Hand-over note: rubber-powered wooden model aeroplane

The customer supplies museum shops, kite stalls and school clubs. They want a free-flight aeroplane, driven by a wound rubber motor, that a child of eight can build from a bag of parts, fly on a playing field or in a sports hall, take apart and build again. It sells as a cheap toy, 50,000 a year.

What they asked for:

- No piece longer than 500 mm, to fit their carton.
- Ready to fly, at most 35 g, because it will come down among children.
- No tools or glue for the child, and no push above 15 N to fit or adjust anything.
- It flies from the hand, and also takes off from a smooth floor. The propeller must clear the floor by at least 10 mm with the tail up.
- It has no controls, so it must right itself after a gust, and glide down when the motor has run out. The child must be able to cure a stall or a dive on the spot.
- They would like a full minute in the air. If flight time and toughness pull apart, toughness comes first: last year's returns were worn joints and broken wood.

The motor is given, because they already stock it as a spare: a loop of rubber strip, 3.2 mm wide and 1 mm thick, 457 mm long when laid flat. Wound 900 turns, it pulls with 5 N and gives 6 N mm of torque at first, falling to 2.7 N mm. Children will overwind it. It breaks at about 12 N and 15 N mm, and the customer wants the rubber to be the only thing that breaks.

Use is dry, indoors and out, with landings on grass and hard floors. Materials, processes and suppliers are open, as long as the aeroplane looks like a wooden one.

---

**What the rubber and the child ask for**

The motor sets the structural load: 12 N of pull and 15 N mm of torque when it is overwound. In flight the loads are small, since 35 g weighs only 0.34 N. Landings and hands are harder on the aeroplane than the air is. The child adds a fit problem: joints must hold without glue, go together below 15 N, and stay that way after many rebuilds.

**An open stick with the rubber below it**

A tube round the motor would protect it. With a 20 mm bore and a 1 mm wall, 290 mm of tube takes 19 cm³ of wood, and needs a plug at each end. A solid stick of 6.4 x 9.5 mm takes 14 cm³, and leaves the rubber in reach. The stick wins.

Stretching the 457 mm loop straight between its hooks would need a stick of about 535 mm, too long for the carton. I put the hooks 212 mm apart and let the unwound loop hang slack. The stick is then 290 mm long.

The pull bends the stick as well as compressing it. At the rear hook's hole it acts 7.8 mm from the middle of a section 6.25 mm deep: 12 N x 7.8 mm = 94 N mm, or about 3 MPa with the direct compression. Wood carries that easily.

**Cedar, and what it costs in flight**

Balsa is the usual choice. With 1.6 mm sheet for wing and tail, the aeroplane would weigh about 21 g. Cedar sheet of 1 mm is about as strong, and its harder surface wears and dents less in friction slots. The stick also gains strength. There are 45 cm³ of wood, which at 370 kg/m³ is 17 g. Motor, plastics and wire add 13 g, so the total is 30 g. The brief puts toughness before flight time, so I take cedar and accept a faster, shorter flight.

**A wing that slides to trim**

The wing spans 450 mm with a 59 mm root chord, about 232 cm² in all. At 0.29 N of weight and a lift coefficient of 0.6 it glides at about 6 m/s.

A wing strapped on top with a band could be moved for trim, but could also be laid on askew. Instead it passes through a closed slot in the stick, which fixes its angle. The slot is 0.95 mm wide for 1 mm sheet, and 30 mm longer than the chord. Sliding the wing forward raises the nose; sliding it back cures a stall.

Raised tips make the aeroplane right itself. Two halves glued at an angle would leave a ridge in the slot. One sheet bent to a 250 mm radius rises only 0.02 mm between the middle and the stick's flank, so it still slides. Beyond the bend the panels climb at 10 degrees, and the tips stand 36 mm above the root.

**A tail with its angle built in**

The stick's underside rises toward the tail at 2 degrees, starting 140 mm from the nose. The wing slot reaches 11 mm into the taper, and loses at most 0.4 mm of the wood under it. The stabiliser lies against this taper, so the wing always stands 2 degrees nose-up to it. The fin drops into an upright slot and stands on the stabiliser. One small rubber band crosses the stick ahead of the fin and behind it, and runs under the stabiliser. It holds the tail together without glue, and lets it give in a knock.

**Taking the pull at both ends**

The rear hook is 1.0 mm spring wire with one leg glued into the stick. Its crown bears on the underside 6.6 mm ahead of the leg, so the pull does not lever the leg over in the wood. The lever from crown to rubber is 4 mm: 48 N mm, or 490 MPa in the wire.

At the front, a 1.0 mm wire shaft runs in a nylon nose bearing. Its eye has a 3 mm radius: 12 N x 3 mm gives 370 MPa. The bearing hangs on an arm below the socket, where the pull gives about 12 MPa. A bought PTFE washer takes the thrust.

The shaft points 3 degrees down, against the climb, and 3.5 degrees right, against the motor's torque. That torque is worth moving the lift 6 N mm / 0.29 N = 21 mm sideways, which the raised wing should carry.

**Letting the propeller run on**

A propeller fixed to its shaft stops with the rubber and drags in the glide. A separate clutch spring would add a piece. I mould a ramp with a 1 mm step into the hub's front face instead. The shaft's bent tang drives against the step, and rides over the ramp when the air turns the propeller. This needs more than 1 mm of end play; there is 1.5 mm. Winding pulls the tang back on to its seat.

The propeller is 165 mm across with 170 mm of pitch, in polypropylene, which bends on landing where a brittle plastic would snap.

**Wheels on one springy wire**

Moulded legs would have to be thick to survive, and would need their own joint. One 0.8 mm spring wire forms both legs and axles. Its square top lies in grooves in the nose socket, and the stick traps it there. At ten times the aeroplane's weight, each wheel takes 1.5 N about 39 mm from the leg's top: 59 N mm, or about 1,170 MPa, which hard spring wire stands. The wheels are 25 mm acetal mouldings.

**Making 50,000 a year**

- **Stick:** sawn from planed strip. Each slot is one plunge of a thin 100 mm saw, so it ends in the saw's arc. Widening the wing slot's ends will take two short cuts more.
- **Wing, stabiliser, fin:** laser-cut from one thickness of sheet, with no cutting tool to pay for. The wing is then formed damp and hot.
- **Nose bearing, propeller, wheels:** injection moulded; the volume pays for three moulds. The nose bore is askew to every mould direction, so it is drilled in a jig.
- **Shaft, gear wire, rear hook:** bent on a wire former. The last bends of shaft and gear wire wait until the loose pieces are on, so both need bare wire for the jaws.
- **Bought:** washer, tail band and rubber motor.

**Factory first, then the child**

The factory glues in the rear hook. It threads propeller, washer and bearing on the shaft and bends the eye, then puts the wheels on the gear wire, bends its tips and slides its top into the socket.

The child pushes the nose unit on the stick, slides the wing through from the left and sets it 14 mm back. The band goes over the stick's end, the stabiliser under it, and the fin down into its slot. The motor is hooked on last.

**Check against the brief**

- **Longest piece, 500 mm:** met. The wing is 450 mm, and the motor loop 457 mm laid flat.
- **Mass, 35 g:** met, about 30 g.
- **No tools or glue for the child:** met.
- **Pushes up to 15 N:** missed, by the wing. In the nose socket, ribs 10 mm long would take an estimated 7 to 17 N to push on, as sizes vary. Mine are 7.5 mm long and take three quarters of that, 5 to 13 N, but also hold less. The wing slides with about 10 N in mid-slot, but an estimated 25 N near the slot's ends, where the wood gives less. The slot therefore starts 59 mm from the nose, which puts the middle of the useful settings 15 mm back, mid-slot; if it started at 48 mm, they would lie near its rear end. The thickest wing, 0.09 mm tight, still takes 10 N x 0.09 / 0.05 = 18 N there, so the slot must also be widened toward its ends by trial, to pinch the wing only in the middle, where the wood gives most.
- **Floor clearance, 10 mm:** to be tested. There are 13 mm with the stick level and the legs unloaded, but under the aeroplane's weight the legs sink by an estimated 2 to 3 mm. If less than 10 mm is left, the legs must be longer.
- **Righting itself, gliding, floor take-off:** to be tested.
- **Curing a stall or dive:** to be tested. 30 mm of travel is there, but only part is useful. By estimate it balances only with the wing 11 to 19 mm back. In a slot that started 48 mm from the nose it would be unstable in the first 8 mm; this slot starts 3 mm behind that part. The instructions give the useful settings as 11 to 19 mm of open slot ahead of the wing, seen from the right.
- **A minute in the air:** missed. I estimate 20 to 30 s, and cedar's extra mass is part of the reason. Balsa would give at best 30 s x (30 / 21)^1.5 = 51 s, so I ask the customer: will 20 to 30 s do?
- **Only the rubber breaks:** wires, stick and nose hold the motor's pull by the sums above, against about 2,000 MPa for the wire, 50 for cedar and 40 for moist nylon. The rear hook's glue isn't in those sums: the pull draws the leg out with about 12 N x 4.7 / 6.6 = 8.5 N, which a pull test must show it holds. The weak spot is the hub, where the tang bears on a rim 1 mm wide. At 12 N it will probably press a shallow groove there, so the hub must be made thicker to widen the rim, which isn't in the model yet. The new hub is to be tested, as are the slotted stick, wing and tail in hard landings.
- **Many rebuilds:** to be tested. The slots are only 0.05 mm tight, and the sheet is sanded to within 0.04 mm. The thinnest fins and wings then keep 0.01 mm of grip, so both may grip weakly; the wing all the more once its slot pinches only the middle, unless that part is sawn tighter. If the thinnest slip, the sheet must be sanded closer, since tighter slots raise the pushes.
- **Cheap:** not costed. Pieces, moulds and factory work have to be priced at 50,000 a year before release.

**Next**

1. Widen the slot toward its ends by trial, and make the hub thicker; the model below has neither yet. Then measure the pushes, including the fin's, which has no estimate yet, make the tests still open above, and price the pieces, moulds and factory work. Release waits for all of this.
2. Get the customer's answer on flight time. Release waits for it too, since it may change the wood.

design.py (build123d, millimetres) builds the pieces and their assembly, and ends with product, the parts list, where each made piece names the folder of its shop programs. Its other words: bodies: what moves as one, the first standing still; joins: how the copies of a body hold; joints: a tree, each at 0 in the pose drawn; after: joints that move first; holds_by: the pair that keeps a setting, or hand, or load; stops: copies that meet at the end of a range; followers: pushed along until they touch; rolls: how it runs on the floor; springs: their two ends; order: each copy with the way it comes from, and how far; show: about six seconds of the product at work; set: formed after fitting; along: threaded on before the wire is fixed; in_place: wound, tied or threaded where it sits; yearly: how many are made in a year; spec: the ratings, loads, sizes and flows of such a product; turn: leaves its place by turning.

FILE: design.py
"""Rubber-powered cedar stick aeroplane.

The airframe is laid out with x forward and z up, from the top front edge of the stick; POSE then stands it on wheels and tail.
"""
from math import asin, atan, atan2, cos, degrees, hypot, pi, radians, sin, sqrt, tan

from build123d import *


WOOD = "cedar"
SHEET = 1  # wing and tail, sanded to within 0.04; in cedar this is as strong as 1/16 inch balsa
GRIP = 0.05  # the sheets in their slots and the gear wire in its grooves

# Motor stick
STICK_L, STICK_W, STICK_H = 290, 6.4, 9.5
TAPER_X, TAPER = -140, 2  # the underside rises from here, by the stabiliser's angle against the wing
SAW_D, SLOT_W = 100, SHEET - GRIP  # each slot is one plunge of a thin saw, and ends in its arc
FIN_SLOT_L = 50
LEAD_IN = 0.4  # chamfer on the slots' mouths and the stick's nose

# Wing: the form gives it dihedral, but cannot add camber across that bend
SPAN, CHORD = 450, 59
WING_X, WING_Z = -59 - CHORD / 2, -STICK_H / 2  # middle of the root, slid fully forward; it balances near mid-slot
TRIM = 30
TRIM_PUSH = 10  # newtons that slide it in mid-slot
DIHEDRAL, WING_BEND_R = 10, 250
WING_EDGE = [(CHORD / 2, 0), (28.3, 100), (26.2, 150), (21.7, 190), (13.6, 215), (0, SPAN / 2)]  # half chord, station

# Tail: outlines from the root's leading edge round the tip, as (x, station)
TAIL_X, TAIL_CHORD, FIN_CHORD = -249, 36.5, 35.5
STAB_EDGE = [(0, 0), (-2.5, 40), (-8.5, 60), (-17.5, 75), (-27, 80), (-36, 74.5), (-41.5, 58), (-43, 37), (-41, 17), (-TAIL_CHORD, 4.5)]
FIN_EDGE = [(0, 0), (-5, 26), (-12, 46), (-23, 65), (-33, 70), (-42, 65), (-44.5, 48), (-41.5, 25)]
BAND_D = 0.8  # a flat band stretched to 2.6 times its length, drawn round

# Nose bearing
WALL, CORNER = 1, 1
SOCKET_DEPTH, SOCKET_DRAFT = 11, 0.5
GEAR_ROOM, STOP_W = 2.2, 0.8  # room for the gear's crossbar; the stick butts on a rib above and below it
CRUSH_D, CRUSH_BITE, CRUSH_L = 0.8, 0.15, 7.5  # ribs in the socket's roof and floor sink into the wood, and hold 5 to 13 N as the sizes fall
GROOVE_PLAY = 0.3  # across the gear's top
NOSE_FRONT = GEAR_ROOM + WALL
RIB_D = 2.8
ARM = [(-7, 1.3, 1.3, 3), (-10.5, 1.7, 1.6, 3.4), (-12.5, 1.8, 1.6, 2.4), (-15, 2.3, 2.1, 1.5), (-17.3, 3.4, 3, 1.2)]  # z, x, half length, half width
BEARING_X, BEARING_Z, BEARING_L = 4.5, -17.3, 8  # its middle
BEARING_D, BEARING_TIP_D = 3.4, 2.8
DOWNTHRUST, SIDE_THRUST = 3, 3.5  # down against the climb and to the right against the motor's torque
DRAFT = 1

# Propeller and shaft: along z, from the bearing's front face
SHAFT_D, BORE = 1, 1.2
WASHER_D, WASHER_T = 3.2, 0.5  # thrust washer
END_PLAY = 1.5  # lets the tang ride over the ramp; bare wire ahead of the washer until the motor pulls
HUB_Z = WASHER_T + END_PLAY
PROP_D, PROP_PITCH, PROP_ANGLE = 165, 170, 28
BLADE_CAMBER_R = 60
ROOT_EASE = 15  # keeps the blade's root from standing edge-on
BLADE_EDGE = [(0, 1.3), (19, 1.7), (32, 10.8), (56, 10.8)]  # radius, half width from the front: a Bezier curve, up to the elliptical tip
# radius, half width and thickness of the twisted sheet
BLADE_STATIONS = [(0, 3, 1.5), (8, 4, 1.5), (18, 6.5, 1.4), (30, 10, 1.3), (45, 13, 1.2), (64, 14, 1.2), (PROP_D / 2 + 3, 14, 1.2)]
HUB_D, HUB_L, HUB_ROUND = 5.6, 9, 1.2
BLADE_Z, BLADE_RAKE = 5, 2  # root above the hub's rear face; forward lean
RAMP_H, RAMP_LEAD, RAMP_BORE = 1, 1.25, 3.4  # freewheel on the hub's face
OVERRUN = 345  # from the driving step round to where the tang drops off it
TANG_L, TANG_Z = 4, HUB_Z + HUB_L + SHAFT_D / 2
SHAFT_BEND_R, EYE_R, EYE_NECK = 2, 3, 17  # the eye takes 1/8 inch rubber strip
NECK_L = (EYE_R * cos(radians(EYE_NECK)) - SHAFT_BEND_R * (1 - cos(radians(EYE_NECK)))) / sin(radians(EYE_NECK))
EYE_Z = -BEARING_L - (SHAFT_BEND_R + EYE_R) * sin(radians(EYE_NECK)) - NECK_L * cos(radians(EYE_NECK))

# Undercarriage
WIRE_D, WIRE_BEND_R = 0.8, 1.6
GEAR_Y, GEAR_Z = (STICK_W + WIRE_D) / 2, -5
WHEEL_X, TRACK, WHEEL_Z, CAMBER = -22, 85, -101.5, 8
WHEEL_D, WHEEL_W, WHEEL_BORE = 25, 5.6, 1
WHEEL_WALL, WHEEL_HUB_D = 1.5, 3
HUB_SETBACK = 0.6  # on the inner side: the wheel, pushed in, bares 1.6 of straight axle for the jaws that bend the tip
AXLE_IN, AXLE_OUT, TIP_L = 4, 5.2, 4.5  # from the wheel's middle to each bend; the bent tip

# Rear hook
HOOK_X, HOOK_DEPTH = -233, 4.5  # the leg, glued in the wood
HOOK_D, HOOK_BEND_R, HOOK_R, HOOK_RISE = 1, 2, 4, 20
HOOK_HOLE_D, HOOK_HOLE_DEPTH = HOOK_D + 0.1, HOOK_DEPTH + 0.3
HOOK_CROWN = 2.7

# Rubber motor: a 457 loop of 1/8 inch strip. Its 900 turns pull with 5 N and give 6 N mm at first, 2.7 in cruise
MOTOR_W, MOTOR_T, MOTOR_GAP = 3.2, 1, 1.2
BURST_PULL, BURST_TORQUE = 12, 15  # only when it is overwound until it breaks


def turned(angle):
    """The unit vector at an angle in the XZ plane, from +x toward +z."""
    return Vector(cos(radians(angle)), 0, sin(radians(angle)))


def bent_path(start, heading, steps):
    """A wire's centre line in the XZ plane. A step is a straight length, or (angle, radius)."""
    at, edges = Vector(start), []
    for step in steps:
        if isinstance(step, tuple):
            angle, radius = step
            end = at + turned(heading + angle / 2) * 2 * radius * abs(sin(radians(angle / 2)))
            edges.append(Edge.make_tangent_arc(at, turned(heading), end))
            heading += angle
        else:
            end = at + turned(heading) * step
            edges.append(Edge.make_line(at, end))
        at = end
    return Wire(edges)


def round_wire(path, diameter):
    """The chamfers on a wire's cut ends are left out"""
    with BuildPart() as wire:
        with BuildSketch(Plane(path @ 0, z_dir=path % 0)):
            Circle(diameter / 2)
        sweep(path=path)
    return wire.part


def seat_z(x):
    """The stick's tapered underside."""
    return -STICK_H + (TAPER_X - x) * tan(radians(TAPER))


# Where the saw's centre stops, off the stick's left side and over its top. The wing slot's ends on the right side stop the trim.
SLOT_X, SLOT_REACH = WING_X - TRIM / 2, (CHORD + TRIM) / 2
SAW_OFF = sqrt((SAW_D / 2) ** 2 - SLOT_REACH**2) - STICK_W
FIN_SLOT_X = FIN_SLOT_L - STICK_L
FIN_SAW_X = FIN_SLOT_X - sqrt((SAW_D / 2) ** 2 - SAW_OFF**2)
MOUTH = SLOT_W / 2 + LEAD_IN
HOOK_Z = seat_z(HOOK_X)


def make_stick():
    with BuildPart() as stick:
        with BuildSketch(Plane.XZ) as side:
            Polygon((0, 0), (-STICK_L, 0), (-STICK_L, seat_z(-STICK_L)), (TAPER_X, -STICK_H), (0, -STICK_H), align=None)
            chamfer(side.vertices().group_by(Axis.X)[-1], LEAD_IN)
        extrude(amount=STICK_W / 2, both=True)
        left, top = Plane((SLOT_X, STICK_W / 2, WING_Z), x_dir=(1, 0, 0), z_dir=(0, 1, 0)), Plane((-STICK_L, 0, 0))
        for face, saw_x, reach in [(left, 0, SLOT_REACH), (top, FIN_SAW_X + STICK_L, FIN_SLOT_L - MOUTH)]:  # wing slot, fin slot
            with Locations(face * Pos(saw_x, 0, SAW_OFF)):
                Cylinder(SAW_D / 2, SLOT_W, rotation=(90, 0, 0), mode=Mode.SUBTRACT)
            with BuildSketch(face):
                SlotCenterToCenter(2 * reach, 2 * MOUTH)
            extrude(amount=-1.5 * LEAD_IN, taper=45, mode=Mode.SUBTRACT)
        with Locations(Plane((HOOK_X, 0, HOOK_Z), z_dir=(0, 0, -1))):
            Hole(HOOK_HOLE_D / 2, HOOK_HOLE_DEPTH)
    return stick.part


def wing_outline():
    with BuildSketch() as plan:
        with BuildLine():
            Spline(WING_EDGE, tangents=[(0, 1), (-1, 0)])
            mirror(about=Plane.YZ)
            mirror(about=Plane.XZ)
        make_face()
    return plan.face()


def make_wing():
    with BuildPart() as wing:
        with BuildSketch(Plane.YZ):
            with BuildLine():
                bend = CenterArc((0, WING_BEND_R), WING_BEND_R, -90 - DIHEDRAL, 2 * DIHEDRAL)
                PolarLine(bend @ 0, SPAN / 2, direction=-(bend % 0))
                PolarLine(bend @ 1, SPAN / 2, direction=bend % 1)
                offset(amount=SHEET / 2)
            make_face()
        extrude(amount=CHORD, both=True)
        extrude(wing_outline(), amount=SPAN / 4, both=True, mode=Mode.INTERSECT)
    return wing.part


def stabiliser_outline():
    with BuildSketch() as plan:
        with BuildLine():
            edge = Spline(STAB_EDGE, tangents=[(0, 1), (0.4, -1)])
            Line(edge @ 1, (-TAIL_CHORD, 0))  # the band's seat
            mirror(about=Plane.XZ)
        make_face()
    return plan.face()


def make_stabiliser():
    with BuildPart() as stabiliser:
        extrude(stabiliser_outline(), amount=SHEET, dir=(0, 0, 1))
    return stabiliser.part


def fin_outline():
    heel = (-FIN_CHORD, FIN_CHORD * tan(radians(TAPER)))  # the root stands on the stabiliser
    with BuildSketch() as side:
        with BuildLine():
            Spline(*FIN_EDGE, heel)
            Line(heel, FIN_EDGE[0])
        make_face()
    return side.face()


def make_fin():
    with BuildPart() as fin:
        extrude(fin_outline(), amount=SHEET, dir=(0, 0, 1))
    return fin.part


def make_tail_band():
    """Pulls the stabiliser up against its seat, pinches the slotted end on the fin, and closes the slot behind it."""
    r = BAND_D / 2
    front, rear, side = TAIL_X + r, TAIL_X - TAIL_CHORD - r, STICK_W / 2 + r
    half = [(front, r), (front, seat_z(front) - SHEET - r), (rear, seat_z(rear) - SHEET - r), (rear, r)]
    corners = [(x, side, z) for x, z in half] + [(x, -side, z) for x, z in reversed(half)]
    return round_wire(FilletPolyline(corners, radius=1.2 * r, close=True).wire(), BAND_D)


# z along the shaft from the bearing's front face, x downward
THRUST = Pos(BEARING_X, 0, BEARING_Z) * Rot(0, 0, -SIDE_THRUST) * Rot(0, 90 + DOWNTHRUST, 0) * Pos(0, 0, BEARING_L / 2)


def socket_room(reach=SOCKET_DEPTH):
    """What the stick and the gear's top take up inside the nose bearing."""
    floor = Plane((GEAR_ROOM, 0, -STICK_H / 2), x_dir=(0, 1, 0), z_dir=(-1, 0, 0))
    with BuildPart() as room:
        with BuildSketch(floor):
            Rectangle(STICK_W, STICK_H)
        extrude(amount=GEAR_ROOM + reach, taper=-SOCKET_DRAFT)
        with BuildSketch(floor):  # stop
            Rectangle(STOP_W, 2 * STICK_H)
        extrude(amount=GEAR_ROOM, mode=Mode.SUBTRACT)
        with BuildPart(floor, mode=Mode.SUBTRACT) as ribs:
            with GridLocations(0, STICK_H + CRUSH_D - 2 * CRUSH_BITE, 1, 2):
                Cylinder(CRUSH_D / 2, GEAR_ROOM + CRUSH_L, align=(Align.CENTER, Align.CENTER, Align.MIN))
            chamfer(ribs.edges().group_by(Axis.X)[0], WALL, 0.4 * CRUSH_D)
        with BuildSketch(Plane.YZ.offset(GEAR_ROOM)), Locations((0, GEAR_Z)):
            SlotCenterToCenter(2 * GEAR_Y + GROOVE_PLAY, WIRE_D - GRIP)  # grooves for the gear wire
        extrude(amount=-GEAR_ROOM - reach)
    return room.part


def make_nose_bearing(drilled=True):
    with BuildPart() as nose:
        with BuildSketch(Plane.XZ), Locations((NOSE_FRONT, WALL)):
            Rectangle(SOCKET_DEPTH + NOSE_FRONT, STICK_H + 2 * WALL, align=Align.MAX)
        extrude(amount=STICK_W / 2 + WALL, both=True, taper=DRAFT)
        fillet([e for e in nose.edges() if e.center().X > WALL - SOCKET_DEPTH and abs(e.center().Y) > WALL], CORNER)
        for z, x, length, width in ARM:  # the arm flows from the front face into the bearing
            with BuildSketch(Plane.XY.offset(z)), Locations((x, 0)):
                Ellipse(length, width)
        loft()
        for y in (-GEAR_Y, GEAR_Y):  # ribs over the grooves
            with BuildPart(Plane((-SOCKET_DEPTH + 0.1, y, GEAR_Z), z_dir=(1, 0, 0))) as rib:
                Cylinder(RIB_D / 2, SOCKET_DEPTH + GEAR_ROOM + WALL / 2, align=(Align.CENTER, Align.CENTER, Align.MIN))
                fillet(rib.edges().sort_by(Axis.X)[-1], 0.8 * CORNER)
        with BuildSketch(THRUST * Plane.XZ.location):
            with BuildLine():
                Polyline((BEARING_TIP_D / 2, 0), (0, 0), (0, -BEARING_L), (BEARING_TIP_D / 2, -BEARING_L))
                ThreePointArc((BEARING_TIP_D / 2, -BEARING_L), (BEARING_D / 2, -BEARING_L / 2), (BEARING_TIP_D / 2, 0))
            make_face()
        revolve(axis=Axis.Z.located(THRUST))
        add(socket_room(), mode=Mode.SUBTRACT)
        if drilled:
            with Locations(THRUST):
                Hole(BORE / 2, BEARING_L + WALL)
    return nose.part


def blade_line(radius, half_width, lift=0):
    """Trailing, middle and leading point of the blade's cambered section, lifted off its middle surface."""
    angle = atan(PROP_PITCH / (2 * pi * hypot(radius, ROOT_EASE)))
    along, across = Vector(0, cos(angle), sin(angle)), Vector(0, -sin(angle), cos(angle))
    half = half_width / cos(angle)
    sag = half**2 / (2 * BLADE_CAMBER_R)
    return [Vector(radius, 0, BLADE_Z + radius * tan(radians(BLADE_RAKE))) + along * k * half + across * (lift - k * k * sag) for k in (-1, 0, 1)]


def make_propeller():
    with BuildPart() as blade:
        sections = []
        for *station, thickness in BLADE_STATIONS:
            face, back = blade_line(*station, thickness / 2), blade_line(*station, -thickness / 2)
            with BuildLine(mode=Mode.PRIVATE) as section:
                ThreePointArc(face)
                Line(face[2], back[2])
                ThreePointArc(back[::-1])
                Line(back[0], face[0])
            sections.append(Face(Wire(section.edges())))
        loft(sections)
        with BuildSketch():
            with BuildLine():
                widest, half_width = BLADE_EDGE[-1]
                edge = Bezier(*BLADE_EDGE)
                mirror(about=Plane.XZ)
                EllipticalCenterArc((widest, 0), PROP_D / 2 - widest, half_width, start_angle=-90, arc_size=180)
                Line(edge @ 0, (0, -BLADE_EDGE[0][1]))
            make_face()
        extrude(amount=3 * HUB_L, both=True, mode=Mode.INTERSECT)
    with BuildPart() as ramp:
        with BuildSketch(Plane.XZ), Locations((BORE / 2, HUB_L)):
            Rectangle(HUB_D / 2, RAMP_H + 0.1, align=Align.MIN)
        sweep(path=Helix(RAMP_LEAD, RAMP_H + 0.05, HUB_D / 2, center=(0, 0, HUB_L), lefthand=True, mode=Mode.PRIVATE), is_frenet=True)
    with BuildPart() as propeller:
        with BuildSketch(Plane.XZ) as hub:
            end_r = HUB_D / 2 - BLADE_Z * tan(radians(DRAFT))
            Polygon((0, 0), (end_r, 0), (HUB_D / 2, BLADE_Z), (end_r, HUB_L + RAMP_H), (0, HUB_L + RAMP_H), align=None)
            fillet(hub.vertices().sort_by_distance((end_r, 0))[0], HUB_ROUND)
        revolve(axis=Axis.Z)
        add(ramp.part, mode=Mode.SUBTRACT)
        with Locations((0, 0, HUB_L)):  # the tang's seat, against the driving step
            Box(HUB_D, SHAFT_D / 2, 2 * RAMP_H, align=Align.MIN, mode=Mode.SUBTRACT)
        with PolarLocations(0, 2):
            add(blade.part)
        with Locations((0, 0, HUB_L + RAMP_H)):
            CounterBoreHole(BORE / 2, RAMP_BORE / 2, RAMP_H + 0.6 * SHAFT_BEND_R)  # the counterbore clears the tang's bend
    return propeller.part


def make_washer():
    with BuildPart() as washer:
        Cylinder(WASHER_D / 2, WASHER_T, align=(Align.CENTER, Align.CENTER, Align.MIN))
        Hole(BORE / 2)
    return washer.part


def shaft_path(bent=True):
    """From the tang to the eye's open end; the eye stays straight until propeller, washer and bearing are on."""
    tang, run = [TANG_L - SHAFT_BEND_R, (90, SHAFT_BEND_R)], TANG_Z - SHAFT_BEND_R + BEARING_L
    eye = [(EYE_NECK, SHAFT_BEND_R), NECK_L, (-EYE_NECK - 90, EYE_R), (-120, EYE_R), (70, SHAFT_BEND_R), 2 * SHAFT_D]
    shank = [run, *eye] if bent else [run + bent_path((0, 0, 0), 0, eye).length]
    return bent_path((TANG_L, 0, TANG_Z), 180, tang + shank)


def make_shaft(bent=True):
    return round_wire(shaft_path(bent), SHAFT_D)


def axle(side):
    """A wheel's plane: z runs outward along its axle. side is 1 or -1."""
    return Plane((WHEEL_X, side * TRACK / 2, WHEEL_Z), x_dir=(1, 0, 0), z_dir=(0, side * cos(radians(CAMBER)), -sin(radians(CAMBER))))


def gear_path(bent=True):
    """From tip to tip; the tips stay straight until the wheels are on."""
    def leg(side):
        tip = [(0, 0, AXLE_OUT), (-TIP_L, 0, AXLE_OUT)] if bent else [(0, 0, AXLE_OUT + TIP_L - (2 - pi / 2) * WIRE_BEND_R)]
        top = [(x, side * GEAR_Y, GEAR_Z) for x in (GEAR_ROOM - WIRE_D / 2, -SOCKET_DEPTH - WIRE_BEND_R)]
        return top + [axle(side).from_local_coords(point) for point in [(0, 0, -AXLE_IN), *tip]]
    return FilletPolyline(*reversed(leg(-1)), *leg(1), radius=WIRE_BEND_R).wire()


def make_gear_wire(bent=True):
    return round_wire(gear_path(bent), WIRE_D)


def make_wheel():
    tyre_r, hub_r = WHEEL_W / 2, WHEEL_HUB_D / 2
    shoulder, hollow_r = WHEEL_D / 2 - tyre_r, tyre_r - WHEEL_WALL
    with BuildPart() as wheel:
        with BuildSketch(Plane.XZ) as section:
            with Locations((shoulder, 0)):
                Circle(tyre_r)
            Rectangle(shoulder, WHEEL_WALL, align=Align.MIN)
            with Locations((shoulder, 0)):  # hollow on the inner side
                Circle(hollow_r, mode=Mode.SUBTRACT)
            Polygon((0, 0), (0, -WHEEL_W), (shoulder + hollow_r + 0.2, -WHEEL_W), (shoulder + hollow_r, 0), align=None, mode=Mode.SUBTRACT)
            fillet(section.vertices().sort_by(Axis.Y)[0], 0.4)
            Polygon((0, HUB_SETBACK - tyre_r), (hub_r, HUB_SETBACK - tyre_r), (hub_r + 0.3, WHEEL_WALL / 2), (hub_r, tyre_r), (0, tyre_r), align=None)
        revolve(axis=Axis.Z)
        Hole(WHEEL_BORE / 2)
    return wheel.part


def hook_path():
    """The leg stands in the stick, the crown bears on its underside, and the hook opens to the rear."""
    return bent_path((0, 0, HOOK_DEPTH), 270, [HOOK_DEPTH, (90 + HOOK_RISE, HOOK_BEND_R), HOOK_CROWN, (-HOOK_RISE - 90, HOOK_R), (-135, HOOK_R), 2 * HOOK_D])


def make_rear_hook():
    return round_wire(hook_path(), HOOK_D)


SPIN = THRUST * Rot(0, 0, 180 - PROP_ANGLE)  # x along the upper blade
HOOK = Pos(HOOK_X, 0, HOOK_Z)
MOTOR_FRONT = SPIN * Pos(0, 0, EYE_Z - EYE_R + 1.3 * SHAFT_D) * Rot(0, -90, 0)
MOTOR_REAR = HOOK * Pos(hook_path().bounding_box().max.X - 1.1 * HOOK_D, 0, hook_path().bounding_box().min.Z + HOOK_R) * Rot(0, 180, 0)


def make_motor():
    """Half a ring through each hook, and two strands. Unwound, the loop hangs slack and lets the freewheel go; it is drawn straight"""
    with BuildPart() as turn:
        with BuildSketch(Plane.YZ), Locations((MOTOR_GAP / 2, 0)):
            Rectangle(MOTOR_T, MOTOR_W, align=(Align.MIN, Align.CENTER))
        revolve(axis=Axis((0, 0, 0), (0, 0, -1)), revolution_arc=180)
    turns = [place * Pos(-MOTOR_GAP / 2, 0, 0) * turn.part for place in (MOTOR_FRONT, MOTOR_REAR)]
    ends = [t.faces().sort_by(SortBy.AREA)[:2].sort_by(Axis.Y) for t in turns]
    with BuildPart() as motor:
        add(turns)
        for strand in zip(*ends):
            loft(strand, ruled=True)
    return motor.part


# The aeroplane stands on both wheels and on the stabiliser's trailing edge.
STAB = Pos(TAIL_X, 0, seat_z(TAIL_X)) * Rot(0, TAPER, 0) * Pos(0, 0, -SHEET)
HEEL = (STAB * Pos(stabiliser_outline().bounding_box().min.X, 0, 0)).position
AXLE_HEIGHT = (WHEEL_D - WHEEL_W) / 2 * cos(radians(CAMBER)) + WHEEL_W / 2
BASE = Vector(WHEEL_X, 0, WHEEL_Z) - HEEL
STANCE = degrees(asin(AXLE_HEIGHT / BASE.length) - atan2(BASE.Z, BASE.X))
POSE = Rot(0, 0, -90) * Rot(0, -STANCE, 0) * Pos(-HEEL)

if __name__ == "__main__":
    wheel = make_wheel()
    assembly = Compound(children=[
        POSE * make_stick(),  # Stick-1
        POSE * Pos(WING_X, 0, WING_Z) * make_wing(),  # Wing-1
        POSE * STAB * make_stabiliser(),  # Stabiliser-1
        POSE * Pos(TAIL_X, SHEET / 2, seat_z(TAIL_X)) * Rot(90, 0, 0) * make_fin(),  # Fin-1
        POSE * make_tail_band(),  # Tail band-1
        POSE * HOOK * make_rear_hook(),  # Rear hook-1
        POSE * make_nose_bearing(),  # Nose bearing-1
        POSE * SPIN * make_shaft(),  # Shaft-1
        POSE * SPIN * Pos(0, 0, HUB_Z) * make_propeller(),  # Propeller-1
        POSE * SPIN * make_washer(),  # Thrust washer-1
        POSE * make_gear_wire(),  # Gear wire-1
        *[POSE * axle(side).location * wheel for side in (-1, 1)],  # Wheel
        POSE * make_motor(),  # Rubber motor-1
    ])


def at(place):
    """Where a place on the airframe lies in the standing product."""
    return list((POSE * place).position)


def way(place, direction=(0, 0, 1)):
    """Where one of its axes points."""
    return list((POSE * place * Pos(direction)).position - (POSE * place).position)


FORWARD, BACK, UP, DOWN = (way(Pos(), v) for v in [(1, 0, 0), (-1, 0, 0), (0, 0, 1), (0, 0, -1)])
RED, BLACK = "#d8200f plastic", "black plastic"
PALE_WOOD = "spruce"

product = {
    "name": "Rubber-powered balsa stick aeroplane",
    "yearly": 50000,

    "pieces": {
        "Stick": {"folder": "stick", "material": WOOD, "finish": PALE_WOOD},
        "Wing": {"folder": "wing", "material": WOOD, "finish": PALE_WOOD},
        "Stabiliser": {"folder": "stabiliser", "material": WOOD, "finish": PALE_WOOD},
        "Fin": {"folder": "fin", "material": WOOD, "finish": PALE_WOOD},
        "Nose bearing": {"folder": "nose_bearing", "material": "PA6", "finish": RED},
        "Propeller": {"folder": "propeller", "material": "PP", "finish": RED},
        "Wheel": {"folder": "wheel", "material": "acetal (POM)", "finish": BLACK},
        # All three wires are stress-relieved music wire, EN 10270-1 DH
        "Shaft": {"folder": "shaft", "material": "spring steel", "finish": "blackened steel", "set": True},
        "Gear wire": {"folder": "gear_wire", "material": "spring steel", "finish": "blackened steel", "set": True},
        "Rear hook": {"folder": "rear_hook", "material": "spring steel", "finish": "blackened steel"},
        "Thrust washer": {"bought": "graphite-filled PTFE thrust washer 1.2 x 3.2 x 0.5", "material": "PTFE", "finish": BLACK, "grams": 0.01},
        "Tail band": {"bought": "rubber band No. 8, 22 x 1.6 x 0.8", "material": "rubber NR", "finish": "#d9cf9c rubber", "grams": 0.1},
        "Rubber motor": {"bought": "rubber motor loop 3.2 x 1 x 457", "material": "rubber NR", "finish": "#c9a66b rubber", "grams": 2.8},
    },
    # The washer is loose on the shaft, and is counted with the airframe
    "bodies": {"airframe": ["Stick-1"], "wing": ["Wing-1"], "shaft": ["Shaft-1"], "propeller": ["Propeller-1"], "right wheel": ["Wheel-1"], "left wheel": ["Wheel-2"]},
    "joins": [
        ["Rear hook-1", "Stick-1", "glue"],
        ["Nose bearing-1", "Stick-1", "press"],  # pushed on by hand over the crush ribs, up to the stop
        ["Gear wire-1", "Nose bearing-1", "press"],  # keyed in the grooves and trapped by the stick's end, however tight it falls
        # The band is stretched, not tied. It pinches the stick's prongs on the fin's heel; the slot itself grips the fin's front
        ["Tail band-1", "Fin-1", "tie"],
        ["Tail band-1", "Stick-1", "tie"],
        ["Tail band-1", "Stabiliser-1", "tie"],
    ],
    "joints": [
        # The wound motor draws the hub back on to the washer.
        {"name": "propeller", "type": "turn-slide", "on": "airframe", "moves": "propeller", "at": at(SPIN), "axis": way(SPIN), "range": {"slide": [-END_PLAY, 0]}},
        # The tang drives against the step at 0. Overrunning is endless: the tang climbs the ramp and drops back to 0 each turn
        {"name": "freewheel", "type": "turn-slide", "on": "propeller", "moves": "shaft", "at": at(SPIN), "axis": way(SPIN), "range": {"turn": [-OVERRUN, 0], "slide": [0, END_PLAY]},
         "after": {"propeller.slide": -END_PLAY}},
        {"name": "trim", "type": "slide", "on": "airframe", "moves": "wing", "at": at(Pos(WING_X, 0, WING_Z)), "axis": FORWARD, "range": [-TRIM, 0], "holds_by": ["Wing-1", "Stick-1"]},
        {"name": "right wheel", "type": "hinge", "on": "airframe", "moves": "right wheel", "at": at(axle(-1).location), "axis": way(axle(-1).location)},
        {"name": "left wheel", "type": "hinge", "on": "airframe", "moves": "left wheel", "at": at(axle(1).location), "axis": way(axle(1).location)},
    ],
    "stops": [
        *[{"joint": "trim", "at": end, "between": ["Wing-1", "Stick-1"]} for end in (-TRIM, 0)],
        {"joint": "propeller.slide", "at": -END_PLAY, "between": ["Propeller-1", "Thrust washer-1"]},
    ],
    "followers": [{"joint": "freewheel.slide", "between": ["Shaft-1", "Propeller-1"], "toward": -1}],
    # The motor is a torsion spring, which twists up as the shaft turns and pulls only while it is wound
    "springs": [{"copy": "Rubber motor-1", "from": ["airframe", at(MOTOR_REAR)], "to": ["shaft", at(MOTOR_FRONT)]}],
    # The propeller's thrust rolls it, with the tail dragging; the wheels are not driven.
    "rolls": {"along": [0, -1, 0], "wheels": [["right wheel", "Wheel-1"], ["left wheel", "Wheel-2"]]},
    "spec": {
        "size": [SPAN, None, None],
        "loads": [
            {"on": "Rear hook-1", "newtons": BURST_PULL, "way": FORWARD, "at": at(MOTOR_REAR)},
            {"on": "Shaft-1", "newtons": BURST_PULL, "way": BACK, "at": at(MOTOR_FRONT)},
            {"joint": "propeller.turn", "newton_metres": BURST_TORQUE / 1000},
            {"joint": "trim", "newtons": TRIM_PUSH},
        ],
    },
    "order": [
        {"put": ["Stick-1"]},
        {"put": ["Rear hook-1"], "from": DOWN, "travel": 10},
        {"group": "nose unit", "steps": [
            {"put": ["Shaft-1"]},
            {"put": ["Propeller-1"], "from": way(SPIN, (0, 0, -1)), "travel": 55},
            {"put": ["Thrust washer-1"], "from": way(SPIN, (0, 0, -1)), "travel": 45},
            {"put": ["Nose bearing-1"], "from": way(SPIN, (0, 0, -1)), "travel": 45},  # then the eye is bent, with the jaws in the end play
            {"group": "undercarriage", "steps": [
                {"put": ["Gear wire-1"]},
                {"put": ["Wheel-1"], "from": way(axle(-1).location), "travel": 15},
                {"put": ["Wheel-2"], "from": way(axle(1).location), "travel": 15},
            ]},
            {"put": ["@undercarriage"], "from": BACK, "travel": 30},
        ]},
        {"put": ["@nose unit"], "from": FORWARD, "travel": 30},
        # The wing goes in at the slot's chamfered mouth, on the left side.
        {"put": ["Wing-1"], "turn": {"at": at(Pos(WING_X, 0, WING_Z + WING_BEND_R)), "axis": FORWARD, "angle": DIHEDRAL}, "from": [1, 0, 0], "travel": SPAN / 2},
        # The band is slipped over the stick's bare end, drawn back under the stabiliser and hooked over that end; it passes no tip
        {"put": ["Tail band-1"], "in_place": "threaded"},
        {"put": ["Stabiliser-1"], "from": DOWN, "travel": 15},
        {"put": ["Fin-1"], "from": UP, "travel": 15},
        {"put": ["Rubber motor-1"], "in_place": "threaded"},  # slipped into the two open hooks
    ],
    "show": [
        {"move": {"trim": -14}, "seconds": 0.8},  # set the wing
        {"move": {"propeller.turn": -1080, "propeller.slide": -END_PLAY}, "seconds": 1.6},
        {"move": {"propeller.turn": 1800, "roll": 250}, "seconds": 2.6, "steady": True},  # take-off run
        {"move": {"propeller.turn": 1800 + OVERRUN, "freewheel.turn": -OVERRUN, "roll": 300}, "seconds": 1},  # run down, freewheeling
    ],
}
